Subject: Servo motor to close our gearbox

Hello,

We build geared drives for robot axes and sell them to machine builders from a catalogue. We need a three-phase asynchronous servo motor with a holding brake and a resolver, whose square end shield also closes our gearbox. We'll take 2,500 a year. It is a mid-priced product: cost matters, but a leaking or failed axis costs us more.

It runs from a 400 V inverter and must give 5.4 N m at 4,100 rpm (2.3 kW) continuously in 40 °C air, without a fan. We also need short peaks of 50 N m up to 1,200 rpm. With the power off, the warm brake must hold 10 N m. Protection is IP54.

The gearbox face is 190 mm square, with four M10 screws on a 162 mm square, and centres a spigot of 168 mm, 8 mm high. The shaft end is 34 mm across and stands 59 mm ahead of that face. Our pinion's shank sits in it on a 1:50 taper, 20 mm at the mouth and 40 mm deep. Around the shaft the case leaves 35 mm of free depth. The pinion loads the shaft's end with 1,000 N radially and 500 N axially, either way. Oil splashes there and must stay out of the motor. The running seal must be replaceable without opening the motor.

Behind the gearbox face there is room for 340 mm of length, and 150 mm above the shaft. Sideways, nothing may pass the edge of the 190 mm face. The motor hangs on a moving arm, so keep it under 20 kg.

Our power cable needs an M25 gland, the brake cable an M20 gland, and the feedback cable a 12-pin M23 receptacle.

Regards,
Purchasing, drives group

The designer's answer:

## What the gearbox and the arm ask for

Three loads size the structure: 1,000 N across the shaft's end, 500 N along it either way, and the torque peak. I design the joints for 60 N m, a fifth over the peak asked. The hardest demand is heat: 2.3 kW continuously with no fan, in a body that must stay short and light.

## The order of things along the shaft

From the gearbox backward come seal, front bearing, brake, winding, rear bearing and resolver. The brake could sit at the rear, where it is easier to reach. But the front bearing must locate the shaft, because the pinion's thrust arrives there. Over the 250 mm to the rear bearing, an aluminium frame 80 K warm outgrows the steel shaft by 250 × 11e-6 × 80 = 0.22 mm. The brake's gap is only 0.3 mm. So the brake goes beside the locating bearing.

A smaller end shield with an adapter plate would also fit the gearbox. It adds a centring fit and an oil joint, so flange, spigot, bearing seat and brake seat are one casting.

## Torque from a 120 mm stator

The stator is 120 mm outside, 70 mm in the bore and 100 mm long, with 36 slots for four poles. Each phase has 138 turns in series, which gives about 0.75 T in the gap at 390 V and 140 Hz. The teeth are 2.8 mm wide and carry 0.75 × 6.1 / 2.8 = 1.6 T, a normal working level. Each turn is two 0.8 mm wires, so 5.8 A means 5.8 A/mm².

The rotor has 28 bars, skewed by one stator slot. Copper bars brazed to rings would run cooler, but mean 56 joints a rotor. I cast the cage in pure aluminium straight through the stack. A380 fills a die more easily, but conducts well under half as well: at about 5% slip it would turn 120 W into heat in the rotor. With pure aluminium I expect about 2% slip, so the inverter must feed 4,100 / 0.98 / 30 = 139 Hz, and about 50 W becomes heat there.

Slot liners and caps are aramid paper, 0.25 and 0.38 mm thick, which stands 180 °C. PET film would be cheaper, but usually ends at 130 °C, which the winding is expected to pass. Both sheets are 0.5 mm M400-50A, stamped: 500,000 of each a year justify progressive dies.

## Getting the heat out without a fan

The frame is an extruded 6063-T6 tube, 142 mm square and 252 mm long. Eleven fins run along each side and the underside. A casting drawn along the axis fails here: with 1° of draft on each flank, a fin would thicken by 8.8 mm over its length, and the gaps are 4.6 to 6.1 mm. The extrusion is sawn, bored, drilled, tapped and painted.

Its outline is about 1.15 m long, twice that of a plain square, which gives 0.29 m². I estimate 360 W of loss. At 80 K above the air, the fins alone would have to shed 360 / (0.29 × 80) = 15.5 W/m²K, and still air gives nearer 10. Shields, box and gearbox must carry the rest. This is the design's main risk.

The stator is shrunk in with 0.2 mm of interference. Half of that is left 80 K warm. On a 5 mm wall it still presses with about 4.6 MPa, where 60 N m needs 0.2 MPa at a friction of 0.12.

## Shaft, bearings and pinion

The load acts 58.5 mm ahead of the front bearing's middle, and the bearings are 249.5 mm apart. The front one carries 1,000 × 308 / 249.5 = 1,230 N and the rear one 230 N. A 6204 floats behind against a wave spring, whose 130 N also load the front bearing. A 6207 in front, at about 25.5 kN rating and with thrust and spring added, sees an equivalent 1.83 kN. That gives (25.5 / 1.83)³ million turns, or about 11,000 h at 4,100 rpm. Grease life at this heat is still to be tested.

The shaft is turned from C45 and ground. Bending at the circlip's 33 mm groove is about 14 MPa, so stiffness matters more. Taken as a plain 30 mm bar, the shaft bows about 0.03 mm between its bearings, against an air gap of 0.35 mm.

The pinion's taper grips over about 36 mm. For 60 N m it needs some 23 MPa of contact pressure at a friction of 0.12, which stresses the shaft end to about 48 MPa round its 33 mm groove, against some 300 MPa of yield strength.

## A brake gap that stays put

The brake is bought: permanent magnets, 24 V, 15 N m cold. It seats inside the front shield on four M5 screws and a 4 mm dowel. The dowel, 44 mm from the axis, takes 15 / 0.044 = 340 N. A shim between brake hub and bearing sets the gap at 0.3 mm. Thrust to the rear can add 0.27 mm of bearing play. The shim's 0.05 mm step and 0.02 mm of warm end play bring the gap to 0.64 mm at most. The brake closes over 0.7 mm, so 0.06 mm is left for wear; its maker must say how many emergency stops that allows.

## Keeping the oil on its own side

An FKM lip seal runs on the 35 mm journal at π × 0.035 × 4,100 / 60 = 7.5 m/s. FKM is chosen because the frame may reach 120 °C. A splash ring stands 1 mm ahead of the shield's hub and keeps the pinion's jet off the lip. Ring and seal both come out from the gearbox side. Bonded seals lie under all eight screw heads that stand in oil. Radial O-rings, squeezed by a fifth, close both shields and the rear cover.

## Castings and their volume

A block for the front shield, 190 × 190 × 55 mm, weighs 5.3 kg, and more than half would become chips. At 2,500 a year, both shields are gravity die cast in A356 and turned on their seats. Terminal box, lid and rear cover have thin walls and open one way, so they are pressure die cast in A380.

## Leads and connections

Three phase leads rise through a grommet into the terminal box. The brake's leads have a plug of their own, pushed down through a second hole. A blank pole leaves 11 mm of plastic between the 400 V and 24 V terminals. Both glands share one side wall. Resolver and temperature sensor wires run to the M23 receptacle, with plugs at both units.

## Building and servicing it

Brake, front bearing and front shield go on the finished rotor first, so the gap can be gauged in the open. This unit then slides through the stator. The rear bearing, 47 mm across, passes the 70 mm bore. The receptacle is fitted while the rear end is open, then come rear shield, resolver and cover. Changing the shaft seal costs a new splash ring each time.

## Check against the brief

- 5.4 N m at 4,100 rpm, continuous, 40 °C air: missed until a heat run shows that the winding stays under the 150 °C at which the inverter cuts off. At 80 K above the air the fins shed about 0.29 × 10 × 80 = 230 W of the 360 W, and I can't yet show that shields, box and gearbox carry the other 130 W. Until then the continuous load must be held back. If the winding gets too hot, the frame must grow, into the 340 − 303 = 37 mm left in length or the 95 − 71 = 24 mm at each side; the mass limit leaves it 20 − 18.8 = 1.2 kg for that, which fins 24 mm longer on both sides would already use up.
- 50 N m up to 1,200 rpm: to be tested; the estimate is 60 N m.
- Brake, 10 N m warm: about 12 N m expected, to be tested.
- IP54: to be tested.
- Oil tightness: to be tested with a new seal, and missed with a worn one. There is no drain behind the shaft seal, so a worn lip lets oil reach the brake. The arm could then drop, so the front shield must get a drain from behind the seal to the open air, with outlets for every position of the arm and a guard on each against dust and spray. Its course has to be worked out, and tested in all these positions.
- Seal change from outside: met if the pinion is under 34 mm across, so that seal and splash ring pass over it; a larger one must be pulled first, and the shaft has no thread to help with that. The buyer must still give the pinion's diameter; for a larger one, a means of pulling it has to be added.
- Gearbox face, spigot and shaft end: met as drawn, with 190 mm square, 11 mm holes on 162 mm, spigot 168 × 8 mm, and a 34 mm shaft end 59 mm ahead, its taper 1:50 from 20 mm and 40 mm deep. One gearbox should be measured before the tools are released.
- Free depth in the case: met, 27 of 35 mm used by the splash ring.
- Pinion loads: met for shaft stress, as the groove's 14 MPa, times 4 for the notch, is 56 MPa against some 250 MPa of fatigue strength. Whether the front bearing's 11,000 h are enough is still to be asked of the buyer. From 20 to 120 °C its seat outgrows the ring by 72 × 11e-6 × 100 = 0.08 mm, against a press of 0.02 mm, and the end stops let go by 0.02 mm. The ring could then creep and wear the seat, so a tighter press or a steel liner must be worked out.
- Length behind the face: met, 303 of 340 mm with screw heads.
- Height above the shaft: met, 136 of 150 mm.
- Width: met by the motor itself, 71 mm from the axis at the frame, against 95 mm; missed with its cables. The cables and the mating M23 plug leave sideways and pass the edge, as the 95 − 66 = 29 mm beyond the power gland is too short for a bend. All three cable exits must be rearranged so that plug and bends stay inside the 95 mm, the 340 mm of length and the 150 mm above the shaft; their room is to be checked on the arm.
- Mass: 18.8 kg estimated against 20 kg, to be weighed.
- Glands and receptacle: met.
- Volume: the processes suit 2,500 a year. Price: not costed.

The model that follows has no drain, no new cable exits, no tighter or lined seat for the front bearing and no larger frame yet. The drain, the cable exits, the front bearing's seat and the heat run hold up its release.

design.py (build123d, millimetres) builds the pieces and their assembly, and ends with product, the parts list, where each made piece names the folder of its shop programs. Its other words: bodies: what moves as one, the first standing still; joins: how the copies of a body hold; joints: a tree, each at 0 in the pose drawn; flexible: thin and springy; cables: drawn only; order: each copy with the way it comes from, and how far; show: about six seconds of the product at work; stands: false if it is held, hung or bolted down; mounted: what a wall, door or bench holds; set: formed after fitting; part_of: the larger machine; in_place: wound, tied or threaded where it sits; yearly: how many are made in a year; spec: the ratings, loads, sizes and flows of such a product; drives: what moves each axis; tools: tool points with their payload. Part 1 of 3:

FILE: design.py
"""Self-cooled asynchronous servo motor, size 14, with brake, resolver and a square end shield for a gearbox."""
import functools
import math

from build123d import *


# ---- Frame. x runs along the shaft, from the flange's face toward the gearbox.
# A piece on the shaft's axis is built with its own Z along it and its own Y upward.
FRAME, FRAME_CORNER, FRAME_R = 142, 24, 2
FLANGE, FLANGE_T, FLANGE_R = 190, 12, 3
AXIS_Z = FLANGE / 2
TOP_Z = AXIS_Z + FRAME / 2
HOUSING_X, HOUSING_L = -25, 252
REAR_X, REAR_T = HOUSING_X - HOUSING_L, 19
COVER_X = REAR_X - REAR_T
LEAD_IN = 0.5  # chamfer on bores and shaft steps
PLAY = 0.04  # comes off the diameter of a spigot
GRIP = 0.04  # interference inside the bought receptacle and terminal block
CAST_DRAFT, CAST_STOCK = 2, 1.2  # gravity die castings
DIE_DRAFT, CORE_DRAFT, DIE_STOCK = 1.5, 2.5, 0.5  # pressure die castings
CLEAR = {3: 3.4, 4: 4.5, 5: 5.5, 6: 6.6}  # clearance holes
PITCH = {3: 0.5, 4: 0.7, 5: 0.8, 6: 1}
SINK = 0.3  # countersink at the mouth of a tapped or dowel hole
SEAL_LEAD = 20  # degrees, wherever a rubber lip or ring slides on
DOWEL_D, DOWEL_L, DOWEL_PRESS, DOWEL_PLAY = 4, 12, 0.02, 0.1  # ISO 2338 m6: half pressed in, half sliding

# ---- Housing: an extruded tube with fins
FIN_T, FIN_TIP_R = 3.4, 1.2
SIDE_FINS = (0, 9.5, 19, 27, 35, 43)  # from the middle of a side; the underside has the same
SIDE_ROOTS = (65, 63.5, 61, 58, 63)  # floors of the gaps between them
TOP_GROOVES, TOP_GROOVE_W, TOP_GROOVE_ROOT = (20.5, 27, 33.5, 40), 3, 62.5
NICK_AT, NICK_W, NICK_ROOT = 46.5, 2, 66  # between the last fin and the lip of the corner channel
LIP, CHANNEL_ROOT, CHANNEL_CROWN, CHANNEL_R = 51, 58, 56.5, 7.5  # the channel's floor is rounded
DUCT_D, DUCTS = 9, (86, 108)  # four voids even out the wall under the outer grooves
TUBE_BORE = 118  # as extruded
SEAT_D, SEAT_L, SPIGOT_L = 122, 9, 8.5  # where the shields centre
TIE_HOLES = [(sx * 56, sy * 41) for sx, sy in ((1, 1), (-1, 1), (-1, -1), (1, -1))]  # M6 for the shields
TIE_RELIEF, TIE_THREAD, TIE_CBORE = 8, 24.5, 11.5  # the thread starts deep, so that the screws stretch over 21
SHIELD_DOWEL = (0, 66)  # clocks each shield, and takes the torque at the front
RING_CORD, RING_GROOVE_W, RING_GROOVE_DEPTH, RING_AT = 2, 2.7, 1.6, 4  # radial O-rings on the spigots, squeezed a fifth
RING_LEAD = 2.2  # length of a bore's lead-in, whose mouth is 0.8 wider than the ring

# ---- Front shield. Flange, holes and spigot mate with the gearbox case, on liquid sealant.
FIX_D, FIX_SQUARE = 11, 162
SPIGOT_D, SPIGOT_H, RIM_BORE = 168, 8, 153
HUB_D, HUB_H, CONE_D, CONE_R, RIB_H = 66, 21, 110, 10, 6
RIB_ANGLES, RIB_W, RIB_R = (45, 90, 125, 175, 225, 270, 305, 355), 7, 1.5
POCKET_INNER_D, POCKET_FLOOR, POCKET_R, POCKET_DRAFT = 104, -5, 4, 5
BRAKE_PCD, BRAKE_ANGLES = 102, (125, 175, 305, 355)
BOSS_D, BOSS_H, BOSS_SEAT = 19, 7.5, 0
SEALING_T = 1  # bonded seals on all eight oil-side screws: the steel ring bears the head, the lip keeps the oil out
LUG_D, LUG_PCD, LUG_H, LUG_ANGLES = 16, 62, 20.5, (30, 150, 270)
FRONT_TIE_SEAT = -13  # the shield's screws are sunk in the floors of its pockets
BRAKE_X, BRAKE_ROOM_D = -12, 112
BRAKE_DOWEL = (0, 44)  # clocks the brake on its seat and takes its torque
FRONT_BEARING, FRONT_BEARING_X = (35, 72, 17), -8  # 6207: bore, outside, width
FRONT_SHOULDER_X = FRONT_BEARING_X + FRONT_BEARING[2]
FRONT_SEAT_D = FRONT_BEARING[1] - 0.02  # N6; the shield goes on warm
FRONT_RELIEF_D = 64  # the shoulder touches the outer ring only
SEAL, SEAL_X, SEAL_STOP_D, SEAL_STOP_T = (35, 52, 7), 13.5, 47, 2.5  # DIN 3760 shaft seal, changed from outside

# ---- Rear shield and cover; their sizes along the axis count from their joint faces
REAR_BEARING, REAR_BEARING_X = (20, 47, 14), -256  # 6204
FLOAT_PLAY = 0.02  # its outer ring slides in the bore as the shaft grows, at -20 C too
REAR_HUB_D, REAR_HUB_ROOT_D, REAR_HUB_H, REAR_WEB_T = 62, 68, 36, 6
WAVE_GAP, WAVE_DRAWN, WAVE_T, WAVE_D, WAVE_BORE, WAVES = 2, 2.4, 0.46, 46.8, 39.6, 4
REAR_WALL_BORE, REAR_ROOM_D, REAR_TIE_SEAT = 38, 108, -12.5
WINDOW_R, WINDOW_W, WINDOW_ARC = 46, 12, 30  # curved slot for the resolver's leads
CLAMP_PCD, CLAMP_ANGLES, CLAMP_THREAD = 58, (30, 150, 270), 8.5
COVER, COVER_CORNER, COVER_T, COVER_WALL, COVER_BORE = 128, 17, 4, 2.5, 100
COVER_SQUARE, COVER_THREAD = 96, 9.5
PRY_AT, PRY_W, PRY_DEPTH, PRY_ANGLES = 77.5, 8, 1.5, (45, 225)  # notches under the cover's rim, for a screwdriver
SEAM = 0.8  # chamfer round the shield's joint face

# ---- Stator and rotor
SHEET_T, SHEETS = 0.5, 200
STACK_X, STACK_L = -107, SHEET_T * SHEETS  # the front end of both stacks, and their length
STATOR_D, STATOR_BORE = 120, 70
SHRINK = 0.2  # the housing goes on hot; half of this is left when the motor runs 80 K warm
SLOTS, SLOT_MOUTH, SLOT_TOP, SLOT_END, SLOT_R = 36, 2.2, 36, 47, 2.7  # SLOT_END: centre of the round bottom
SLOT_FLARE = 180 / SLOTS  # keeps the teeth parallel
LINER_T, LINER_OUT, PAPER_T = 0.25, 3, 0.25
WEDGE_T, WEDGE_AT, WEDGE_LEG = 0.38, 37.2, 3  # a U inside the liner: the centre of its bend, and the legs that lap the liner
NOTCH_D, STATOR_NOTCH = 3, 45  # a notch in each sheet takes the key of the stacking fixture
HEAD_IN, HEAD_SPLIT, HEAD_OUT = 36.7, 49.5, 56  # radii of the winding heads' two tiers, 3 clear of the housing
HEAD_FOOT, HEAD_STEP, HEAD_H, HEAD_R = 4.5, 15.5, 30, 3  # heights over the stack
HEAD_ARC = 119.6  # three heads fill a tier
COIL_SIDES = (-55, -45, -35, 35, 45, 55)  # three concentric coils, over 11, 9 and 7 slots
LACES, LACE_W, LACE_T = 12, 2, 0.5
AIR_GAP = 0.35
ROTOR_D, ROTOR_BORE, ROTOR_PRESS = STATOR_BORE - 2 * AIR_GAP, 30, 0.06
SKIM = 0.2  # stock on the rotor's radius, taken off when it runs on its own journals
BARS, BAR_OUTER, BAR_INNER, SKEW = 28, (32.3, 1.9), (24.5, 1), 360 / SLOTS  # centre and radius of a bar's two ends
END_RING_D, END_RING_BORE, END_RING_T = 69, 46, 7
STUDS, STUD_D, STUD_H, STUD_PCD = 7, 4.5, 5, 57  # take balancing washers
WEIGHT_D, WEIGHT_T, PEENED_D, PEENED_H = 9, 1, 6.5, 1.5  # a washer, and the stud's head over it

# ---- Shaft
TIP_X, TIP_LEAD = 59, 3
JOURNAL_FIT = 0.01  # k5 in both bearings
NOSE_D, NOSE_GROOVE_X, NOSE_GROOVE_W, NOSE_GROOVE_D = 34, 39, 1.5, 33  # the groove's floor; both flanks are ramps
SPLASH_SEAT_D = 34.2  # a cone rises from it to the journal: the splash ring's stop, and the lead-in for bearing and seal
PINION_D, PINION_DEPTH, PINION_TAPER = 20, 40, 1 / 50  # grips the pinion's shank
PILOT_D, PILOT_DEPTH = 18, 44  # drilled ahead of the taper
RUN_OUT_D, RUN_OUT_W = 19.8, 3  # for the grinding wheel, at the taper's bottom
CLIP_T, CLIP_GROOVE_W, CLIP_GROOVE_D = 1.5, 1.6, 33  # DIN 471 35 x 1.5
# Three shims are chosen by measuring, in steps of 0.05. One between the brake's hub and the inner ring sets the brake's gap;
# one under the circlip and one between the brake's pilot and the outer ring leave the rings no play.
SHIM_D, SHIM_T = 45, 0.5
JOURNAL_X = FRONT_BEARING_X - 1.5  # leaves room for the thickest shim
CLIP_X = FRONT_SHOULDER_X + SHIM_T
BRAKE_SEAT_D, COLLAR_X, COLLAR_D = 36, -58, 42
KEY_W, KEY_H, KEY_L, KEY_DEPTH, KEY_X = 10, 8, 25, 5, -41  # DIN 6885 A
NECK_X, NECK_D = -210, 27
TAIL_D, TAIL_THREAD, TAIL_END_X, RELIEF_D, RELIEF_W = 12.7, 12, -296, 10.4, 2  # M12 x 1
SPLASH_X, SPLASH_D, SPLASH_T, SPLASH_HUB_D, SPLASH_L, SPLASH_PRESS = 22, 57, 2, 39, 5, 0.04
SPLASH_BORE = SPLASH_SEAT_D - SPLASH_PRESS

# ---- Brake and resolver, bought
BRAKE_D, BRAKE_L, BRAKE_FLANGE_D, BRAKE_FLANGE_T, BRAKE_BORE = 92, 34, 111, 8, 51
# The gap is gauged before the rotor goes in, with the shaft pushed forward as the wave spring does. That is its least:
# thrust to the rear adds the bearing's play, 0.27 at most, and the brake closes over 0.7.
BRAKE_GAP, ARMATURE_T, BRAKE_HUB_D, BRAKE_NECK_D = 0.3, 5, 80, 48
RESOLVER_X, RESOLVER_D, RESOLVER_L, RESOLVER_BORE = -262, 52, 26, 32  # size 21
SPACER_L, SPACER_D, RESOLVER_ROTOR_L = 7, 24, 20
NUT_X = REAR_BEARING_X - SPACER_L - RESOLVER_ROTOR_L
CLAMP_D, CLAMP_T, CLAMP_TOE, CLAMP_HEEL = 9, 3, 1.5, 0.3
CLAMP_X = REAR_X - REAR_WEB_T - CLAMP_HEEL  # the resolver's rim stands proud of the shield
NUT_FLATS, NUT_H = 19, 12

# ---- Keyed, latching plugs for brake, resolver and temperature sensor, bought
WAY_PITCH, SOCKET_H, SOCKET_DEPTH, SOCKET_WALL, BARB = 2.5, 9, 6, 0.8, 0.4
TWO_WAYS, SIX_WAYS, SHORT_GRIP, LONG_GRIP = (2, 1), (3, 2), 6, 22  # columns and rows of contacts; a plug's length outside its socket
BRAKE_PLUG_AT, BRAKE_PLUG_HOLE_D = 22, 11  # from the box's middle: over the magnet, ahead of the armature
BRAKE_SOCKET_R = BRAKE_D / 2 - 0.5  # on a flat of the magnet
RESOLVER_SOCKET_Y, SOCKET_EAR, SOCKET_EAR_T = -37, 8.5, 4  # lies on the rear shield's web, under the cover
SENSOR_SOCKET_ANGLE = 55  # on the rear winding head

# ---- Terminal box and lid; heights count from the housing's top
BOX_X, BOX, BOX_CORNER, BOX_H, BOX_WALL = -62.5, 92, 14, 54, 3.5
BOX_LUG_H, BOX_LUG_R, BOX_FLOOR_T = 9, 4.5, 3
PLINTH, PLINTH_CORNER, PLINTH_H, PLINTH_FLOOR_T = (74, 60), 8, 17, 4
GLAND_WALL, GLAND_Z, GLAND_SEAT = 5.5, 35.5, 44.6  # the far wall
GLANDS = {25: (-15, 27, 32), 20: (17.5, 22, 27)}  # thread x 1.5: place, across flats, spot face
LEAD_HOLE_D, BOX_SCREWS, BOX_GASKET = 24, (50, 22), (66, 37)
BOX_PAD_D, BOX_PAD_PLAY, RECESS_DRAFT = 8, 0.4, 10  # a pad under each screw seats on the housing and sets the gasket's squeeze
FLOOR_SLOT = (58, 11)  # opens the box's floor over the frame's earth screw and the brake's plug
GROMMET_BORE, GROMMET_L, GROMMET_COLLAR, GROMMET_GRIP = 20, 18, (28, 1.5), 0.3
GASKET_T, GASKET_GAP, LID_GASKET_T, LID_GAP = 1.5, 1.15, 1.5, 1.2  # free and squeezed
BLOCK_Y, BLOCK_Z, BLOCK_SCREWS, BLOCK_THREAD, BLOCK_BOSS_D = -24, 28, 76, 7, 8
POLES, POLE_PITCH, BLOCK_W, BLOCK_BASE, BLOCK_H, BLOCK_EAR = 6, 9, 20, 7, 16, 5
POWER_POLES = 4  # a blank pole follows: 14 of creepage and clearance between 400 V and the brake's 24 V
EARTH_Y, EARTH_Z, EARTH_BOSS_D, EARTH_THREAD = 19, 13, 8, 8
FRAME_EARTH_AT, FRAME_EARTH_THREAD, EARTH_SPOT_D, EARTH_SPOT = -23.5, 8, 12, 0.3  # both lugs lie on bare spot faces
LID, LID_R, LID_T, LID_SKIRT, LID_SQUARE = 97, 7, 3.5, 2.5, 83
CROWN, CROWN_CORNER, CROWN_H, CROWN_WALL, CROWN_DRAFT = 89, 17, 6.5, 2.5, 6
CREASE_Y, CREASE_FALL = 19, 0.8  # beyond this line the crown falls toward its far edge
LID_Z = TOP_Z + BOX_H + LID_GAP

# ---- M23 angled receptacle, and labels
PLUG_X, PLUG_FOOT, PLUG_FOOT_H, PLUG_SQUARE, PLUG_SEAT = -247.5, 29, 7.5, 21.5, 4
PLUG_D, PLUG_H, PLUG_BORE, PLUG_SPINE, PLUG_FLUTE_D = 26, 28, 19, 9, 6.4
PLUG_NECK, PLUG_MOUTH, PLUG_THREAD, CAP_D, CAP_RIM_D, CAP_END = 29, 44, 23, 28, 30, 47
PLUG_HOLE_D, SLEEVE_BORE, SLEEVE_L, INSERT_AT, INSERT_L = 16, 13.5, 13, 22, 10
PLUG_RING, PLUG_CORD, PLUG_GROOVE = 19, 1.5, 1.15  # O-ring under the foot
LABEL_X, LABEL, LABEL_T = -168.5, (75, 36), 0.2
WARNING_X, WARNING_Y, WARNING_SIDE = -116, -11, 22

ON_BASE = (Align.CENTER, Align.CENTER, Align.MIN)
HANGING = (Align.CENTER, Align.CENTER, Align.MAX)


# ================================================================ sketches and features that several pieces share
def slope(degrees):
    return math.tan(math.radians(degrees))


def polar(radius, degrees):
    return radius * math.cos(math.radians(degrees)), radius * math.sin(math.radians(degrees))


def corners(length, width=None):
    return [(sx * length / 2, sy * (width or length) / 2) for sx, sy in ((1, 1), (-1, 1), (-1, -1), (1, -1))]


def outline(points, plane=Plane.XY):
    """A closed sketch through (u, v) points; a third number rounds that corner."""
    with BuildSketch(plane) as sketch:
        Polygon(*[p[:2] for p in points], align=None)
        for radius in sorted({p[2] for p in points if len(p) > 2}):
            spots = {(round(p[0], 3), round(p[1], 3)) for p in points if len(p) > 2 and p[2] == radius}
            fillet([v for v in sketch.vertices() if (round(v.X, 3), round(v.Y, 3)) in spots], radius)
    return sketch.sketch


def profile(points):
    """Half a section, (radius, z), to revolve about Z."""
    return outline(points, Plane.XZ)


def octagon(length, width, corner, radius, y=0):
    a, b = length / 2, width / 2
    half = [(a, corner - b), (a, b - corner), (a - corner, b), (corner - a, b)]
    return [(u, v + y, radius) for u, v in half + [(-u, -v) for u, v in half]]


def level(part, z):
    """The largest flat face of a part at that height."""
    return part.faces().filter_by(Plane.XY).filter_by_position(Axis.Z, z - 0.01, z + 0.01).sort_by(SortBy.AREA)[-1]


def round_edge(part, diameter, z):
    """The circular edge of a part at that height that is nearest to a diameter."""
    edges = part.edges().filter_by(GeomType.CIRCLE).filter_by_position(Axis.Z, z - 0.01, z + 0.01)
    return min(edges, key=lambda edge: abs(2 * edge.radius - diameter))


def drill_depth(size, thread):
    """Depth, at full diameter, of the blind hole under a thread of that depth."""
    return thread + 2.5 * PITCH[size]


def tapped_hole(size, thread):
    """A countersunk blind tapped hole from z = 0 downward, with the drill's point."""
    r, core, depth = size / 2, (size - PITCH[size]) / 2, drill_depth(size, thread)
    with BuildPart() as hole:
        revolve(profile([(0, 0), (r + SINK, 0), (r, -SINK), (r, -thread), (core, -thread), (core, -depth), (0, -depth - core * slope(20))]), Axis.Z)
    return hole.part


DOWEL_IN, DOWEL_DRILLED = DOWEL_L / 2, DOWEL_L / 2 + 1
DOWEL_PILOT_D = DOWEL_D - 0.2


def dowel_hole(pressed):
    """From z = 0 downward: reamed, with a step for the dowel to stop on, or drilled for it to slide in."""
    r, core = ((DOWEL_D - DOWEL_PRESS) / 2, DOWEL_PILOT_D / 2) if pressed else ((DOWEL_D + DOWEL_PLAY) / 2,) * 2
    stop = [(r, -DOWEL_IN), (core, -DOWEL_IN)] if pressed else []
    with BuildPart() as hole:
        revolve(profile([(0, 0), (r + SINK, 0), (r, -SINK), *stop, (core, -DOWEL_DRILLED), (0, -DOWEL_DRILLED - core * slope(20))]), Axis.Z)
    return hole.part


def ring_mouth(seat_d, face, way):
    """The lead-in of a bore that takes an O-ring, from its face inward."""
    return [(seat_d / 2 + RING_LEAD * slope(SEAL_LEAD), face), (seat_d / 2, face + way * RING_LEAD)]


def spigot(seat_d, root, way):
    """Outside of a spigot from its root to its tip, with the O-ring's groove and a lead-in."""
    r, floor = (seat_d - PLAY) / 2, seat_d / 2 - RING_GROOVE_DEPTH
    near, far = RING_AT - RING_GROOVE_W / 2, RING_AT + RING_GROOVE_W / 2
    steps = [(r, 0), (r, near), (floor, near), (floor, far), (r, far), (r, SPIGOT_L - 1), (r - LEAD_IN, SPIGOT_L)]
    return [(radius, root + way * z) for radius, z in steps]


# ================================================================ housing
def housing_section():
    """Outline of the extrusion: finned sides and underside, a grooved top, a channel at each corner."""
    half, bevel = FRAME / 2, FRAME - FRAME_CORNER

    def gap(start, end, root):
        radius = round((end - start) / 2 - 0.2, 1)
        return [(half, start, FIN_TIP_R), (root, start, radius), (root, end, radius), (half, end, FIN_TIP_R)]

    lip = [(half, NICK_AT, FIN_TIP_R), (NICK_ROOT, NICK_AT, 0.8), (NICK_ROOT, NICK_AT + NICK_W, 0.8),
           (bevel - NICK_AT - NICK_W, NICK_AT + NICK_W, 0.5), (bevel - LIP, LIP, 1), (CHANNEL_ROOT, LIP, 1.5)]
    side = [p for a, b, root in zip(SIDE_FINS, SIDE_FINS[1:], SIDE_ROOTS) for p in gap(a + FIN_T / 2, b - FIN_T / 2, root)]
    top = [p for at in TOP_GROOVES for p in gap(at - TOP_GROOVE_W / 2, at + TOP_GROOVE_W / 2, TOP_GROOVE_ROOT)]
    upper, lower = [side + lip + [(CHANNEL_CROWN, CHANNEL_CROWN, CHANNEL_R)] + [(v, u, r) for u, v, r in reversed(face + lip)] for face in (top, side)]
    right = [(u, -v, r) for u, v, r in reversed(lower)] + upper
    return right + [(-u, v, r) for u, v, r in reversed(right)]


BOX_TAPS = [(y, BOX_X + x - HOUSING_X) for x, y in corners(*BOX_SCREWS)]  # (X, Z) on the housing's top
PLUG_TAPS = [(y, PLUG_X + x - HOUSING_X) for x, y in corners(PLUG_SQUARE)]
PLUG_TAP_DEPTH = 7
LEAD_HOLES = [(LEAD_HOLE_D, BOX_X - HOUSING_X), (BRAKE_PLUG_HOLE_D, BOX_X + BRAKE_PLUG_AT - HOUSING_X), (PLUG_HOLE_D, PLUG_X - HOUSING_X)]  # diameter, Z
FRAME_EARTH_Z = BOX_X + FRAME_EARTH_AT - HOUSING_X


def make_housing():
    """Origin: the middle of its front face."""
    seat, tube, stator = SEAT_D / 2, TUBE_BORE / 2, (STATOR_D - SHRINK) / 2
    shoulder, rear = STACK_X - HOUSING_X, -HOUSING_L
    with BuildPart() as housing:
        extrude(outline(housing_section()), HOUSING_L, dir=(0, 0, -1))
        with Locations(*corners(*DUCTS)):
            Hole(DUCT_D / 2, HOUSING_L)
        revolve(profile([(0, 0), *ring_mouth(SEAT_D, 0, -1), (seat, -SEAT_L), (tube, -SEAT_L), (tube, shoulder),
                         (stator, shoulder), (stator, rear + SEAT_L + 1), (stator + LEAD_IN, rear + SEAT_L), (seat, rear + SEAT_L),
                         *reversed(ring_mouth(SEAT_D, rear, 1)), (0, rear)]), Axis.Z, mode=Mode.SUBTRACT)
        ends = Location(), Location((0, 0, rear), (180, 0, 0))
        with Locations(*TIE_HOLES), Locations(*ends):
            add(tapped_hole(6, TIE_THREAD), mode=Mode.SUBTRACT)
            Cylinder(CLEAR[6] / 2, TIE_RELIEF, align=HANGING, mode=Mode.SUBTRACT)
        with Locations(SHIELD_DOWEL), Locations(*ends):
            add(dowel_hole(pressed=True), mode=Mode.SUBTRACT)
        # Lead openings, the earth screw's seat and screw holes under the box and the receptacle
        for diameter, places in (*[(d, [(0, z)]) for d, z in LEAD_HOLES], (5, BOX_TAPS)):
            with Locations(*[Location((u, FRAME / 2, z), (-90, 0, 0)) for u, z in places]):
                Cylinder(diameter / 2, FRAME / 4, align=HANGING, mode=Mode.SUBTRACT)
        with Locations(Location((0, FRAME / 2 - EARTH_SPOT, FRAME_EARTH_Z), (-90, 0, 0))):
            Cylinder(EARTH_SPOT_D / 2, EARTH_SPOT, align=ON_BASE, mode=Mode.SUBTRACT)
            add(tapped_hole(4, FRAME_EARTH_THREAD), mode=Mode.SUBTRACT)
        with Locations(*[Location((u, FRAME / 2, z), (-90, 0, 0)) for u, z in PLUG_TAPS]):
            add(tapped_hole(3, PLUG_TAP_DEPTH), mode=Mode.SUBTRACT)
    return housing.part


# ================================================================ front shield
BRAKE_HOLES = [polar(BRAKE_PCD / 2, a) for a in BRAKE_ANGLES]


@functools.cache
def front_shield_casting():
    """As it leaves the die, with stock on the faces that are turned. The die parts on the flange's back."""
    s, lean = CAST_STOCK, slope(CAST_DRAFT)
    tip = HOUSING_X - SPIGOT_L - s
    with BuildPart() as casting:
        with BuildSketch(Plane.XY.offset(-FLANGE_T)):
            RectangleRounded(FLANGE, FLANGE, FLANGE_R)
        extrude(amount=FLANGE_T + s, taper=CAST_DRAFT)
        collar = FRAME + 2 * (-FLANGE_T - HOUSING_X) * lean
        extrude(outline(octagon(collar, collar, FRAME_CORNER, FRAME_R), Plane.XY.offset(-FLANGE_T).reverse()), -FLANGE_T - HOUSING_X + s, taper=CAST_DRAFT)
        root = [e for e in casting.edges().filter_by_position(Axis.Z, -FLANGE_T - 0.01, -FLANGE_T + 0.01) if e.center().length < FLANGE / 2 - 5]
        fillet(root, 2)
        # Web, cone and hub toward the gearbox; eight pockets leave the ribs, whose edges are rounded
        revolve(profile([(0, 0), (SPIGOT_D / 2 - 3, 0), (SPIGOT_D / 2 - 3, RIB_H), (CONE_D / 2, RIB_H, CONE_R), (HUB_D / 2, HUB_H), (HUB_D / 2 - 1, HUB_H + s), (0, HUB_H + s)]), Axis.Z)
        with BuildSketch(Plane.XY.offset(SPIGOT_H + 2).reverse()) as pockets:
            Circle(RIM_BORE / 2)
            Circle(POCKET_INNER_D / 2, mode=Mode.SUBTRACT)
            for angle in RIB_ANGLES:
                Rectangle(SPIGOT_D / 2, RIB_W, rotation=180 - angle, align=(Align.MIN, Align.CENTER), mode=Mode.SUBTRACT)
            fillet(pockets.vertices(), POCKET_R)
        extrude(amount=SPIGOT_H + 2 - POCKET_FLOOR, taper=POCKET_DRAFT, mode=Mode.SUBTRACT)
        fillet(casting.edges(Select.NEW).filter_by(lambda e: e.bounding_box().min.Z > RIB_H - 0.1), RIB_R)
        fillet(casting.edges().filter_by_position(Axis.Z, POCKET_FLOOR - 0.01, POCKET_FLOOR + 0.01).filter_by(lambda e: e.center().length < RIM_BORE / 2 and e.length > 0.5 and abs(e.tangent_at(0.5).Z) < 0.01), 2)
        # Rim toward the gearbox, spigot toward the housing
        revolve(profile([(RIM_BORE / 2 + 0.1, 0), (SPIGOT_D / 2 + s + 0.4, 0), (SPIGOT_D / 2 + s, SPIGOT_H + s), (RIM_BORE / 2 + 0.4, SPIGOT_H + s)]), Axis.Z)
        revolve(profile([(0, HOUSING_X), (SEAT_D / 2 + s + 0.4, HOUSING_X), (SEAT_D / 2 + s, tip), (0, tip)]), Axis.Z)
        fillet([round_edge(casting, SPIGOT_D, s), round_edge(casting, SEAT_D, HOUSING_X - s)], 1.5)
        # Bosses for the brake's screws, and three lugs beside the hub
        for places, diameter, top, foot in ((BRAKE_HOLES, BOSS_D, BOSS_H, POCKET_FLOOR - 1), ([polar(LUG_PCD / 2, a) for a in LUG_ANGLES], LUG_D, LUG_H, RIB_H)):
            with Locations(*places):
                boss = profile([(0, foot), (diameter / 2 + (top - foot) * slope(POCKET_DRAFT), foot), (diameter / 2, top, 1.5), (0, top)])
                add(Solid.revolve(boss.face(), 360, Axis.Z))
        # Cored room for the brake, the bearing and the seal
        room, bore, stop = BRAKE_ROOM_D / 2 - s, FRONT_BEARING[1] / 2 - s, SEAL_STOP_D / 2 - s
        revolve(profile([(0, tip), (room, tip), (room - 1, BRAKE_X - s, 2), (bore, BRAKE_X - s), (bore - 0.8, FRONT_SHOULDER_X - s, 1.5), (stop, FRONT_SHOULDER_X - s),
                         (stop - 0.6, HUB_H + s), (0, HUB_H + s)]), Axis.Z, mode=Mode.SUBTRACT)
    return casting.part


def front_shield_bore():
    """The turned inside from the housing's side: the brake's room and the bearing's seat."""
    room, bore, relief, tip = BRAKE_ROOM_D / 2, FRONT_SEAT_D / 2, FRONT_RELIEF_D / 2, HOUSING_X - SPIGOT_L
    return [(room + LEAD_IN, tip), (room, tip + LEAD_IN), (room, BRAKE_X), (bore + LEAD_IN, BRAKE_X), (bore, BRAKE_X + 1), (bore, FRONT_SHOULDER_X), (relief, FRONT_SHOULDER_X),
            (relief, SEAL_X - SEAL_STOP_T), (SEAL_STOP_D / 2, SEAL_X - SEAL_STOP_T)]


def seal_seat():
    """The turned inside from the gearbox's side."""
    return [(SEAL[1] / 2 + LEAD_IN, HUB_H), (SEAL[1] / 2, HUB_H - 1), (SEAL[1] / 2, SEAL_X), (SEAL_STOP_D / 2, SEAL_X)]


def make_front_shield():
    """Origin: the middle of the flange's face."""
    tip, over = HOUSING_X - SPIGOT_L, HUB_H + 5
    with BuildPart() as shield:
        add(front_shield_casting())
        # Flange face, centring spigot and rim
        revolve(profile([(FLANGE, 0), (SPIGOT_D / 2, 0), (SPIGOT_D / 2, SPIGOT_H - 1.5), (SPIGOT_D / 2 - 1.5, SPIGOT_H), (RIM_BORE / 2 - 3, SPIGOT_H),
                         (RIM_BORE / 2 - 3, over), (FLANGE, over)]), Axis.Z, mode=Mode.SUBTRACT)
        # Joint face, spigot, bores and hub face
        revolve(profile([(FLANGE, HOUSING_X), *spigot(SEAT_D, HOUSING_X, -1), *front_shield_bore(), *reversed(seal_seat()), (HUB_D / 2 + 2, HUB_H), (HUB_D / 2 + 2, over),
                         (0, over), (0, tip - 5), (FLANGE, tip - 5)]), Axis.Z, mode=Mode.SUBTRACT)
        for places, diameter in ((corners(FIX_SQUARE), FIX_D), (TIE_HOLES, CLEAR[6]), (BRAKE_HOLES, CLEAR[5])):
            with Locations(*places):
                Hole(diameter / 2)
        for places, diameter, seat in ((TIE_HOLES, TIE_CBORE, FRONT_TIE_SEAT), (BRAKE_HOLES, TIE_CBORE, BOSS_SEAT)):
            with Locations(*[(u, v, seat) for u, v in places]):
                Cylinder(diameter / 2, over - seat, align=ON_BASE, mode=Mode.SUBTRACT)
        for place, z, pressed in ((SHIELD_DOWEL, HOUSING_X, False), (BRAKE_DOWEL, BRAKE_X, True)):
            with Locations(Location((*place, z), (180, 0, 0))):
                add(dowel_hole(pressed), mode=Mode.SUBTRACT)
    return shield.part


# ================================================================ rear shield and cover
CLAMP_HOLES = [polar(CLAMP_PCD / 2, a) for a in CLAMP_ANGLES]
SOCKET_HOLE = (RESOLVER_SOCKET_Y - SOCKET_EAR, 0)
WAVE_FLOOR = REAR_BEARING_X - WAVE_GAP - REAR_X
RESOLVER_FLOOR = RESOLVER_X - REAR_X


@functools.cache
def rear_shield_casting():
    """As it leaves the die, which parts on the joint face."""
    s = CAST_STOCK
    seat, room, bore, wall, resolver = SEAT_D / 2, REAR_ROOM_D / 2 - s, REAR_BEARING[1] / 2 - s, REAR_WALL_BORE / 2 - s, RESOLVER_D / 2 - s
    with BuildPart() as casting:
        extrude(outline(octagon(FRAME, FRAME, FRAME_CORNER, FRAME_R), Plane.XY.offset(s).reverse()), REAR_T + 2 * s, taper=CAST_DRAFT)
        # Spigot and bearing hub
        revolve(profile([(0, 0), (seat + s + 0.4, 0), (seat + s, SPIGOT_L + s), (0, SPIGOT_L + s)]), Axis.Z)
        fillet(round_edge(casting, SEAT_D, s), 1.5)
        revolve(profile([(REAR_HUB_D / 2, REAR_HUB_H + s), (REAR_HUB_ROOT_D / 2, 0, 3), (seat - 7, 0, 2), (seat - 6, SPIGOT_L + s), (seat - 6, REAR_HUB_H + s)]), Axis.Z, mode=Mode.SUBTRACT)
        revolve(profile([(0, 0), (REAR_HUB_ROOT_D / 2, 0), (REAR_HUB_D / 2, REAR_HUB_H + s), (0, REAR_HUB_H + s)]), Axis.Z)
        # Cored room for the resolver and the bearing
        revolve(profile([(0, -REAR_T - s), (room, -REAR_T - s), (room - 0.7, -REAR_WEB_T - s, 2), (resolver, -REAR_WEB_T - s), (resolver - 0.7, RESOLVER_FLOOR - s, 1.5),
                         (wall, RESOLVER_FLOOR - s), (wall - 0.3, WAVE_FLOOR + s), (bore - 0.8, WAVE_FLOOR + s, 1.5), (bore, REAR_HUB_H + s), (0, REAR_HUB_H + s)]), Axis.Z, mode=Mode.SUBTRACT)
    return casting.part


def rear_shield_room():
    """The turned inside from the cover's side: the cover's seat and the resolver's."""
    room, resolver = REAR_ROOM_D / 2, RESOLVER_D / 2
    return [*ring_mouth(REAR_ROOM_D, -REAR_T, 1), (room, -REAR_WEB_T), (resolver + 0.3, -REAR_WEB_T), (resolver, 0.3 - REAR_WEB_T),
            (resolver, RESOLVER_FLOOR), (REAR_WALL_BORE / 2, RESOLVER_FLOOR)]


def rear_shield_bore():
    """The turned inside from the housing's side: the bearing's seat."""
    bore = (REAR_BEARING[1] + FLOAT_PLAY) / 2
    return [(bore + LEAD_IN, REAR_HUB_H), (bore, REAR_HUB_H - 1), (bore, WAVE_FLOOR), (REAR_WALL_BORE / 2, WAVE_FLOOR)]


def make_rear_shield():
    """Origin: the middle of its joint face."""
    over = REAR_HUB_H + 5
    with BuildPart() as shield:
        add(rear_shield_casting())
        revolve(profile([(FRAME, 0), *spigot(SEAT_D, 0, 1), (SEAT_D / 2 - 10, SPIGOT_L), (SEAT_D / 2 - 10, REAR_HUB_H), *rear_shield_bore(), *reversed(rear_shield_room()),
                         (FRAME, -REAR_T), (FRAME, -REAR_T - 5), (0, -REAR_T - 5), (0, over), (FRAME, over)]), Axis.Z, mode=Mode.SUBTRACT)
        chamfer(shield.edges().filter_by_position(Axis.Z, -0.01, 0.01).filter_by(lambda e: e.position_at(0.5).length > SEAT_D / 2 + 5), SEAM)
        with Locations(SHIELD_DOWEL):
            add(dowel_hole(pressed=False), mode=Mode.SUBTRACT)
        with Locations(SOCKET_HOLE):
            Hole(1.5)
        with BuildSketch(Plane.XY.offset(-REAR_T)):
            for angle in PRY_ANGLES:
                SlotCenterPoint(polar(PRY_AT + PRY_W, angle), polar(PRY_AT, angle), PRY_W)
        extrude(amount=PRY_DEPTH, mode=Mode.SUBTRACT)
        with BuildSketch():
            SlotArc(Edge.make_circle(WINDOW_R, start_angle=90 - WINDOW_ARC / 2, end_angle=90 + WINDOW_ARC / 2), WINDOW_W)
        extrude(amount=REAR_T, both=True, mode=Mode.SUBTRACT)
        with Locations(*[Location((u, v, -REAR_T), (180, 0, 0)) for u, v in TIE_HOLES]):
            CounterBoreHole(CLEAR[6] / 2, TIE_CBORE / 2, REAR_T + REAR_TIE_SEAT)
        for places, z, size, thread in ((corners(COVER_SQUARE), -REAR_T, 4, COVER_THREAD), (CLAMP_HOLES, -REAR_WEB_T, 3, CLAMP_THREAD)):
            with Locations(*[Location((u, v, z), (180, 0, 0)) for u, v in places]):
                add(tapped_hole(size, thread), mode=Mode.SUBTRACT)
    return shield.part


@functools.cache
def rear_cover_casting():
    """As it leaves the die, which parts on the joint face."""
    s, floor = DIE_STOCK, COVER_WALL - COVER_T
    with BuildPart() as casting:
        extrude(outline(octagon(COVER, COVER, COVER_CORNER, 3), Plane.XY.offset(s).reverse()), COVER_T + s, taper=2 * DIE_DRAFT)
        fillet(casting.edges().group_by(Axis.Z)[0], 1)
        # Spigot and dished inside
        revolve(profile([(0, 0), (REAR_ROOM_D / 2 + s + 0.25, 0), (REAR_ROOM_D / 2 + s, SPIGOT_L + s), (0, SPIGOT_L + s)]), Axis.Z)
        fillet(round_edge(casting, REAR_ROOM_D, s), 0.8)
        revolve(profile([(0, floor), (COVER_BORE / 2 - 0.6, floor, 1.5), (COVER_BORE / 2, SPIGOT_L + s), (0, SPIGOT_L + s)]), Axis.Z, mode=Mode.SUBTRACT)
    return casting.part


def make_rear_cover():
    """Origin: the middle of its joint face."""
    with BuildPart() as cover:
        add(rear_cover_casting())
        revolve(profile([(COVER, 0), *spigot(REAR_ROOM_D, 0, 1), (0, SPIGOT_L), (0, 2 * SPIGOT_L), (COVER, 2 * SPIGOT_L)]), Axis.Z, mode=Mode.SUBTRACT)
        with Locations(*corners(COVER_SQUARE)):
            Hole(CLEAR[4] / 2)
    return cover.part


# ================================================================ stator
def slot_flank(inset, start):
    """Upper flank of the slot on +X, moved in by inset: its point at radius start, and where it meets the round bottom."""
    u, v = polar(SLOT_R - inset, 90 + SLOT_FLARE)
    return (start, v - (SLOT_END + u - start) * slope(SLOT_FLARE)), (SLOT_END + u, v)


def slot_sketch(inset, start):
    (u0, v0), (u1, v1) = slot_flank(inset, start)
    with BuildSketch() as slot:
        with BuildLine():
            Polyline((u1, v1), (u0, v0), (u0, -v0), (u1, -v1))
            ThreePointArc((u1, -v1), (SLOT_END + SLOT_R - inset, 0), (u1, v1))
        make_face()
    return slot.sketch


def make_stator_sheet():
    with BuildPart() as sheet:
        with BuildSketch():
            Circle(STATOR_D / 2)
            Circle(STATOR_BORE / 2, mode=Mode.SUBTRACT)
            with PolarLocations(0, SLOTS):
                add(slot_sketch(0, SLOT_TOP), mode=Mode.SUBTRACT)
            with PolarLocations(STATOR_BORE / 2, SLOTS):
                Rectangle(4, SLOT_MOUTH, mode=Mode.SUBTRACT)
            with Locations(polar(STATOR_D / 2, STATOR_NOTCH)):
                Circle(NOTCH_D / 2, mode=Mode.SUBTRACT)
        extrude(amount=SHEET_T)
    return sheet.part


def make_slot_liner():
    """A strip of aramid paper folded to a U, up to the tooth tips. Origin: on the motor's axis, at the middle of the stack."""
    with BuildPart() as liner:
        with BuildSketch():
            add(slot_sketch(0, SLOT_TOP))
            add(slot_sketch(LINER_T, SLOT_TOP - 1), mode=Mode.SUBTRACT)
        extrude(amount=STACK_L / 2 + LINER_OUT, both=True)
    return liner.part


WEDGE_R = slot_flank(LINER_T, WEDGE_AT)[0][1] * math.cos(math.radians(SLOT_FLARE))  # outside; its legs lie on the liner


def wedge_flank(inset):
    """Upper leg of the wedge on +X, moved in by inset: where it leaves the bend, and its end."""
    (u, v), (du, dv) = polar(WEDGE_R - inset, 90 + SLOT_FLARE), polar(WEDGE_LEG, SLOT_FLARE)
    return (WEDGE_AT + u, v), (WEDGE_AT + u + du, v + dv)


def make_slot_wedge():
    """A cap of aramid paper that closes the slot. From the wire to the iron it is 4 along the lap. Origin: as the liner's."""
    with BuildPart() as wedge:
        with BuildSketch():
            with BuildLine():
                for inset in (0, WEDGE_T):
                    (u0, v0), (u1, v1) = wedge_flank(inset)
                    Line((u1, v1), (u0, v0))
                    ThreePointArc((u0, v0), (WEDGE_AT - WEDGE_R + inset, 0), (u0, -v0))
                    Line((u0, -v0), (u1, -v1))
                for side in (1, -1):
                    Line(*[(u, side * v) for _, (u, v) in (wedge_flank(0), wedge_flank(WEDGE_T))])
            make_face()
        extrude(amount=STACK_L / 2 + LINER_OUT, both=True)
    return wedge.part


def wire_sketch():
    """The room inside liner and wedge."""
    (bend, inner), (_, outer), (_, bottom) = wedge_flank(WEDGE_T), wedge_flank(0), slot_flank(LINER_T, SLOT_TOP)
    upper = [bend, inner, outer, bottom]
    lower = [(u, -v) for u, v in upper]
    with BuildSketch() as room:
        with BuildLine():
            Polyline(upper)
            ThreePointArc(upper[-1], (SLOT_END + SLOT_R - LINER_T, 0), lower[-1])
            Polyline(lower)
            ThreePointArc(lower[0], (WEDGE_AT - WEDGE_R + WEDGE_T, 0), upper[0])
        make_face()
    return room.sketch


def bundle(inner, outer, low, high, middle, arc):
    """A bundle of wire that follows the stack's end over an arc about the angle middle."""
    z = STACK_L / 2
    with BuildPart() as wires:
        revolve(outline([(inner, z + low, HEAD_R), (outer, z + low, HEAD_R), (outer, z + high, HEAD_R), (inner, z + high, HEAD_R)],
                        Plane.XZ.rotated((0, 0, middle - arc / 2))), Axis.Z, arc)
    return wires.part


def coil_group(reach, bundles):
    """Three concentric coils in series, each 23 turns of two wires in hand: 138 turns a phase give 0.75 T in the gap at 390 V and 140 Hz.
    The wires are drawn as solid bundles."""
    with BuildPart() as group:
        with BuildSketch():
            with Locations(*[Rot(0, 0, a) for a in COIL_SIDES]):
                add(wire_sketch())
        extrude(amount=STACK_L / 2 + reach, both=True)
        for head in bundles:
            add([head, head.rotate(Axis.X, 180)])
    return group.part


def make_outer_coil_group():
    """Pulled in first, and bent outward over the yoke."""
    knuckles = [bundle(HEAD_IN, HEAD_OUT - 0.5, HEAD_FOOT + 0.5, HEAD_STEP - 0.5, a, 29) for a in (COIL_SIDES[1], COIL_SIDES[4])]
    return coil_group(HEAD_STEP - 4, [bundle(HEAD_SPLIT + 0.25, HEAD_OUT, HEAD_FOOT, HEAD_H, 0, HEAD_ARC), *knuckles])


def make_inner_coil_group():
    """Pulled in second; its heads cross those of the outer groups."""
    return coil_group(HEAD_STEP + 5, [bundle(HEAD_IN, HEAD_SPLIT - 0.25, HEAD_STEP, HEAD_H, 0, HEAD_ARC)])


def make_phase_paper():
    """Parts an inner head from the heads and knuckles that it meets, and those from each other. Origin: on the motor's axis, at the stack's end."""
    half, band, shelf = HEAD_ARC / 2, HEAD_SPLIT + 0.25, HEAD_STEP - 0.5

    def leaf(inner, outer, low, high, angle):
        return outline([(inner, low), (outer, low), (outer, high), (inner, high)], Plane.XZ.rotated((0, 0, angle)))

    with BuildPart() as paper:
        revolve(leaf(band - PAPER_T, band, HEAD_FOOT, HEAD_H, -half), Axis.Z, HEAD_ARC)
        revolve(leaf(HEAD_IN, HEAD_OUT, 0, shelf, -half / 2), Axis.Z, half, mode=Mode.SUBTRACT)
        revolve(leaf(HEAD_IN, band, shelf, shelf + PAPER_T, -half / 2), Axis.Z, half)
        extrude(outline([(HEAD_IN, HEAD_FOOT), (HEAD_OUT, HEAD_FOOT), (HEAD_OUT, HEAD_H), (band - PAPER_T / 2, HEAD_H), (band - PAPER_T / 2, shelf + PAPER_T / 2),
                         (HEAD_IN, shelf + PAPER_T / 2)], Plane.XZ), PAPER_T / 2, both=True)
        extrude(leaf(HEAD_IN, band - PAPER_T / 2, HEAD_STEP, HEAD_H, half), -PAPER_T)
    return paper.part


def make_lacing():
    """One turn of tape round a winding head. Origin: on the motor's axis, at the stack's end."""
    with BuildPart() as lacing:
        with BuildSketch(Plane.XZ):
            with Locations(((HEAD_IN + HEAD_OUT) / 2, (HEAD_FOOT + HEAD_H) / 2)):
                RectangleRounded(HEAD_OUT - HEAD_IN + 2 * LACE_T, HEAD_H - HEAD_FOOT + 2 * LACE_T, HEAD_R + LACE_T)
                RectangleRounded(HEAD_OUT - HEAD_IN, HEAD_H - HEAD_FOOT, HEAD_R, mode=Mode.SUBTRACT)
        extrude(amount=LACE_W / 2, both=True)
    return lacing.part


SENSOR_R, SENSOR_ANGLE, SENSOR_L, SENSOR_T = 44, 85, 12, 3


def make_temperature_sensor():
    with BuildPart() as sensor:
        Box(SENSOR_L, 5, SENSOR_T, align=HANGING)
        fillet(sensor.edges().filter_by(Axis.X), 1.2)
    return sensor.part


# ================================================================ rotor
def bar_sketch():
    """The section of the cage bar on +X."""
    (far, big), (near, small) = BAR_OUTER, BAR_INNER
    u, v = polar(1, 90 + math.degrees(math.asin((big - small) / (far - near))))
    with BuildSketch() as bar:
        with BuildLine():
            Line((near + small * u, small * v), (far + big * u, big * v))
            ThreePointArc((far + big * u, big * v), (far + big, 0), (far + big * u, -big * v))
            Line((far + big * u, -big * v), (near + small * u, -small * v))
            ThreePointArc((near + small * u, -small * v), (near - small, 0), (near + small * u, small * v))
        make_face()
    return bar.sketch


def make_rotor_sheet():
    """The notch in its bore rides on the helical key of the casting mandrel, which gives the skew."""
    with BuildPart() as sheet:
        with BuildSketch():
            Circle(ROTOR_D / 2)
            Circle(ROTOR_BORE / 2, mode=Mode.SUBTRACT)
            with Locations((ROTOR_BORE / 2, 0)):
                Circle(NOTCH_D / 2, mode=Mode.SUBTRACT)
            with PolarLocations(0, BARS):
                add(bar_sketch(), mode=Mode.SUBTRACT)
        extrude(amount=SHEET_T)
    return sheet.part


def skewed(face):
    return Solid.extrude_linear_with_rotation(face, (0, 0, 0), (0, 0, STACK_L), SKEW)


def end_ring(peened=False):
    """A short-circuit ring with its studs, standing on z = 0. The first stud may be peened over a washer."""
    lean = END_RING_T * slope(2 * CORE_DRAFT)
    with BuildPart() as ring:
        revolve(profile([(END_RING_BORE / 2, 0), (END_RING_D / 2, 0), (END_RING_D / 2 - lean, END_RING_T, 1), (END_RING_BORE / 2 + lean, END_RING_T, 1)]), Axis.Z)
        with Locations((0, 0, END_RING_T)), PolarLocations(STUD_PCD / 2, STUDS):
            Cone(STUD_D / 2, STUD_D / 2 - STUD_H * slope(2 * CORE_DRAFT), STUD_H, align=ON_BASE)
        if peened:
            with Locations((STUD_PCD / 2, 0, END_RING_T + WEIGHT_T)):
                Cylinder(PEENED_D / 2, STUD_H, align=ON_BASE, mode=Mode.SUBTRACT)
                Cylinder(PEENED_D / 2, PEENED_H, align=ON_BASE)
    return ring.part


def make_cage(peened=True):
    """Bars and rings, cast through the skewed stack. Origin: the stack's rear end."""
    with BuildPart() as cage:
        with Locations(Rot(180, 0, 0), Pos(0, 0, STACK_L)):
            add(end_ring(peened))
        with PolarLocations(0, BARS):
            add(skewed(bar_sketch().face()))
    return cage.part


def step(diameter, z, way):
    """The chamfered start of a shaft diameter at z, running on in the way given."""
    return [(diameter / 2 - LEAD_IN, z), (diameter / 2, z + way * LEAD_IN)]


def splash_stop(diameter):
    """How far ahead of the journal's end its cone has fallen to that diameter."""
    return (FRONT_BEARING[0] + JOURNAL_FIT - diameter) / 2 / slope(SEAL_LEAD)


def shaft_nose():
    """(radius, x) from the tip back to the collar, without the grooves."""
    journal, hub_seat, groove = FRONT_BEARING[0] + JOURNAL_FIT, BRAKE_SEAT_D - PLAY, NOSE_GROOVE_X + NOSE_GROOVE_W
    return [(NOSE_D / 2 - TIP_LEAD * slope(SEAL_LEAD), TIP_X), (NOSE_D / 2, TIP_X - TIP_LEAD), (NOSE_D / 2, groove), (SPLASH_SEAT_D / 2, groove - 0.1),
            (SPLASH_SEAT_D / 2, SPLASH_X + splash_stop(SPLASH_SEAT_D)), (journal / 2, SPLASH_X),
            (journal / 2, JOURNAL_X), (hub_seat / 2, JOURNAL_X - 1), (hub_seat / 2, COLLAR_X), *step(COLLAR_D, COLLAR_X, -1)]


def nose_groove():
    """From the front to the rear, with both ramps running out above the shaft."""
    floor, rise = NOSE_GROOVE_D / 2, 1
    run = rise / slope(SEAL_LEAD)
    return [(floor + rise, NOSE_GROOVE_X + NOSE_GROOVE_W + run), (floor, NOSE_GROOVE_X + NOSE_GROOVE_W), (floor, NOSE_GROOVE_X), (floor + rise, NOSE_GROOVE_X - run)]


def shaft_tail():
    """(radius, x) from the tail forward to the collar, without the thread's relief."""
    journal, core, tail, shoulder = REAR_BEARING[0] + JOURNAL_FIT, ROTOR_BORE + ROTOR_PRESS, TAIL_D - 0.02, REAR_BEARING_X + REAR_BEARING[2]
    return [(TAIL_THREAD / 2 - 0.8, TAIL_END_X), (TAIL_THREAD / 2, TAIL_END_X + 0.8), (TAIL_THREAD / 2, NUT_X + RELIEF_W), (tail / 2, NUT_X + RELIEF_W + 1), (tail / 2, REAR_BEARING_X + 0.5),
            *step(journal, REAR_BEARING_X + 0.5, 1), (journal / 2, shoulder), *step(NECK_D, shoulder, 1), (NECK_D / 2, NECK_X),
            (core / 2 - LEAD_IN, NECK_X), (core / 2, NECK_X + 2), (core / 2, STACK_X), *step(COLLAR_D, STACK_X, 1)]


def pinion_bore():
    r = PINION_D / 2
    return [(r + 1, TIP_X), (r - PINION_TAPER / 2, TIP_X - 1), (r - PINION_DEPTH * PINION_TAPER / 2, TIP_X - PINION_DEPTH), (PILOT_D / 2, TIP_X - PINION_DEPTH)]


SHAFT_GROOVES = [(CLIP_GROOVE_D, CLIP_X + CLIP_T - CLIP_GROOVE_W, CLIP_GROOVE_W), (RELIEF_D, NUT_X, RELIEF_W)]  # diameter, from x, width


def make_shaft():
    """Origin: on the axis, in the plane of the flange's face. All behind the splash ring is."""
    with BuildPart() as shaft:
        revolve(profile([(0, TAIL_END_X), *shaft_tail(), *reversed(shaft_nose()), *pinion_bore(), (PILOT_D / 2, TIP_X - PILOT_DEPTH),
                         (0, TIP_X - PILOT_DEPTH - PILOT_D / 2 * slope(20))]), Axis.Z)
        revolve(profile(nose_groove()), Axis.Z, mode=Mode.SUBTRACT)
        with Locations((0, 0, TIP_X - PINION_DEPTH)):
            Cylinder(RUN_OUT_D / 2, RUN_OUT_W, align=ON_BASE, mode=Mode.SUBTRACT)
        for diameter, z, width in SHAFT_GROOVES:
            revolve(profile([(diameter / 2, z), (COLLAR_D, z), (COLLAR_D, z + width), (diameter / 2, z + width)]), Axis.Z, mode=Mode.SUBTRACT)
        with BuildSketch(Plane((0, BRAKE_SEAT_D / 2 - KEY_DEPTH, KEY_X), x_dir=(0, 0, 1), z_dir=(0, 1, 0))):
            SlotOverall(KEY_L, KEY_W)
        extrude(amount=KEY_H, mode=Mode.SUBTRACT)
    return shaft.part


def splash_ring_outside():
    return [(SPLASH_HUB_D / 2, SPLASH_L), (SPLASH_HUB_D / 2 + 3, SPLASH_T + 0.5), (SPLASH_D / 2 - LEAD_IN, SPLASH_T), (SPLASH_D / 2, SPLASH_T - LEAD_IN), (SPLASH_D / 2, 0)]

def splash_ring_mouth():
    """The cone that stops on the shaft's."""
    return [((FRONT_BEARING[0] + JOURNAL_FIT) / 2, 0), (SPLASH_BORE / 2, splash_stop(SPLASH_BORE))]


def make_splash_ring():
    """Keeps the jet of oil from the pinion off the seal, and is renewed with it."""
    with BuildPart() as ring:
        revolve(profile([(SPLASH_BORE / 2, SPLASH_L), *splash_ring_outside(), *splash_ring_mouth()]), Axis.Z)
    return ring.part


SPACER_BORE = TAIL_D + 0.1


def make_resolver_spacer():
    with BuildPart() as spacer:
        Cylinder(SPACER_D / 2, SPACER_L, align=ON_BASE)
        Hole(SPACER_BORE / 2)
        chamfer(spacer.edges().filter_by(GeomType.CIRCLE), 0.3)
    return spacer.part


# ================================================================ terminal box, lid, gaskets, labels
BLOCK_HOLES = [(way * BLOCK_SCREWS / 2, BLOCK_Y) for way in (-1, 1)]


def box_mouth():
    """The box's inside at its rim; the far wall is thicker, for the glands."""
    inside, extra = BOX - 2 * BOX_WALL, GLAND_WALL - BOX_WALL
    return octagon(inside, inside - extra, BOX_CORNER - 2, 4, -extra / 2)


@functools.cache
def terminal_box_casting():
    """As it leaves the die, which parts on the rim."""
    rim, ledge = Plane.XY.offset(BOX_H), PLINTH_H + BOX_FLOOR_T
    with BuildPart() as casting:
        extrude(outline(octagon(BOX, BOX, BOX_CORNER, 5), rim), BOX_H - PLINTH_H, dir=(0, 0, -1), taper=DIE_DRAFT)
        fillet(casting.edges().group_by(Axis.Z)[0], 1.5)
        extrude(outline([(u, v, BOX_LUG_R) for u, v in corners(BOX)], rim), BOX_LUG_H, dir=(0, 0, -1), taper=DIE_DRAFT)
        extrude(outline(octagon(*PLINTH, PLINTH_CORNER, 5), Plane.XY.offset(PLINTH_H)), PLINTH_H, dir=(0, 0, -1), taper=DIE_DRAFT)
        fillet(level(casting, PLINTH_H).inner_wires()[0].edges(), 1.5)
        # The inside: terminal room, well, bosses, gasket recess with its pads, and lead opening
        extrude(outline(box_mouth(), rim), BOX_H - ledge, dir=(0, 0, -1), taper=DIE_DRAFT, mode=Mode.SUBTRACT)
        fillet(level(casting, ledge).edges(), 1.5)
        well = octagon(PLINTH[0] - 2 * BOX_FLOOR_T, PLINTH[1] - 2 * BOX_FLOOR_T, PLINTH_CORNER - 1.5, 3)
        extrude(outline(well, Plane.XY.offset(ledge)), ledge - PLINTH_FLOOR_T, dir=(0, 0, -1), taper=CORE_DRAFT, mode=Mode.SUBTRACT)
        fillet(level(casting, PLINTH_FLOOR_T).edges(), 1.5)
        half, wall = BLOCK_BOSS_D / 2 + (BLOCK_Z - ledge) * slope(CORE_DRAFT), (BOX - BOX_WALL) / 2
        nose, near, far = BLOCK_SCREWS / 2 - half, BLOCK_Y - half, BLOCK_Y + half
        rib = extrude(outline([(nose, near, half - 0.5), (wall, near), (wall, far), (nose, far, half - 0.5)], Plane.XY.offset(ledge)), BLOCK_Z - ledge, taper=CORE_DRAFT)
        mirror(rib, about=Plane.YZ)
        with Locations((0, EARTH_Y, PLINTH_FLOOR_T)):
            high = EARTH_Z + DIE_STOCK - PLINTH_FLOOR_T
            Cone(EARTH_BOSS_D / 2 + high * slope(CORE_DRAFT), EARTH_BOSS_D / 2, high, align=ON_BASE)
        extrude(outline([(u, v, 3) for u, v in corners(BOX_GASKET[0] + 2, BOX_GASKET[1] + 2)]), GASKET_GAP, taper=RECESS_DRAFT, mode=Mode.SUBTRACT)
        with Locations(*corners(*BOX_SCREWS)):
            Cone(BOX_PAD_D / 2, BOX_PAD_D / 2 + GASKET_GAP * slope(RECESS_DRAFT), GASKET_GAP, align=ON_BASE)
        with BuildSketch(Plane.XY.offset(PLINTH_FLOOR_T).reverse()) as opening:
            Circle(LEAD_HOLE_D / 2 + 0.4)
            SlotOverall(FLOOR_SLOT[0] + 0.8, FLOOR_SLOT[1] + 0.8)
            fillet(opening.vertices().filter_by_position(Axis.X, -LEAD_HOLE_D / 2, LEAD_HOLE_D / 2), 1.5)
        extrude(amount=PLINTH_FLOOR_T, taper=2 * CORE_DRAFT, mode=Mode.SUBTRACT)
    return casting.part


def make_terminal_box():
    """Origin: the middle of its foot."""
    with BuildPart() as box:
        add(terminal_box_casting())
        with Locations(*[(u, v, BOX_H) for u, v in corners(LID_SQUARE)]):
            Hole(2)
        with Locations(*corners(*BOX_SCREWS)):
            Hole(CLEAR[5] / 2)
        with Locations(*[(u, v, BLOCK_Z) for u, v in BLOCK_HOLES]):
            add(tapped_hole(3, BLOCK_THREAD), mode=Mode.SUBTRACT)
        with Locations((0, EARTH_Y, EARTH_Z)):
            Cylinder(EARTH_BOSS_D / 2 + 1, 2 * DIE_STOCK, align=ON_BASE, mode=Mode.SUBTRACT)
            add(tapped_hole(4, EARTH_THREAD), mode=Mode.SUBTRACT)
        for thread, (at, _, spot) in GLANDS.items():
            with Locations(Location((at, GLAND_SEAT, GLAND_Z), (-90, 0, 0))):
                Cylinder(spot / 2, GLAND_WALL, align=ON_BASE, mode=Mode.SUBTRACT)
                Cylinder(thread / 2, GLAND_WALL + 2, align=HANGING, mode=Mode.SUBTRACT)
    return box.part


@functools.cache
def lid_casting():
    """As it leaves the die, which parts at the skirt's edge."""
    with BuildPart() as casting:
        with BuildSketch(Plane.XY.offset(-LID_SKIRT)):
            RectangleRounded(LID, LID, LID_R)
        extrude(amount=LID_SKIRT + LID_T, taper=2 * DIE_DRAFT)
        fillet(casting.edges().group_by(Axis.Z)[-1], 1.2)
        extrude(outline(octagon(CROWN, CROWN, CROWN_CORNER, 3), Plane.XY.offset(LID_T)), CROWN_H, taper=CROWN_DRAFT)
        fillet(casting.edges().group_by(Axis.Z)[-1], 1)
        fillet(level(casting, LID_T).inner_wires()[0].edges(), 0.8)
        top = LID_T + CROWN_H
        extrude(outline([(CREASE_Y, top), (CROWN / 2, top - CREASE_FALL), (CROWN / 2, top + 1), (CREASE_Y, top + 1)], Plane.YZ), CROWN / 2, both=True, mode=Mode.SUBTRACT)
        # The skirt centres it, four corner pads seat on the box and set the gasket's squeeze, and the crown is hollow
        with BuildSketch(Plane.XY.offset(-LID_SKIRT)):
            RectangleRounded(BOX + 1.2, BOX + 1.2, BOX_LUG_R + 0.6)
        extrude(amount=LID_SKIRT - LID_GAP, taper=CROWN_DRAFT, mode=Mode.SUBTRACT)
        extrude(outline(octagon(BOX + 1.2, BOX + 1.2, BOX_CORNER + 1, 3), Plane.XY.offset(-LID_SKIRT)), LID_SKIRT, taper=CROWN_DRAFT, mode=Mode.SUBTRACT)
        hollow = CROWN - 2 * CROWN_WALL - 1
        extrude(outline(octagon(hollow, hollow, CROWN_CORNER - 1.5, 3)), LID_T + CROWN_H - CROWN_WALL, taper=CROWN_DRAFT, mode=Mode.SUBTRACT)
        fillet(level(casting, LID_T + CROWN_H - CROWN_WALL).edges(), 1)
    return casting.part


def make_lid():
    """Origin: the middle of its gasket face."""
    with BuildPart() as lid:
        add(lid_casting())
        with Locations(*corners(LID_SQUARE)):
            Hole(CLEAR[4] / 2)
    return lid.part


def flat(points, thickness, windows=()):
    """A die-cut piece: its outline and its openings."""
    with BuildPart() as piece:
        with BuildSketch():
            add(outline(points))
            for window in windows:
                add(outline(window), mode=Mode.SUBTRACT)
        extrude(amount=thickness)
    return piece.part
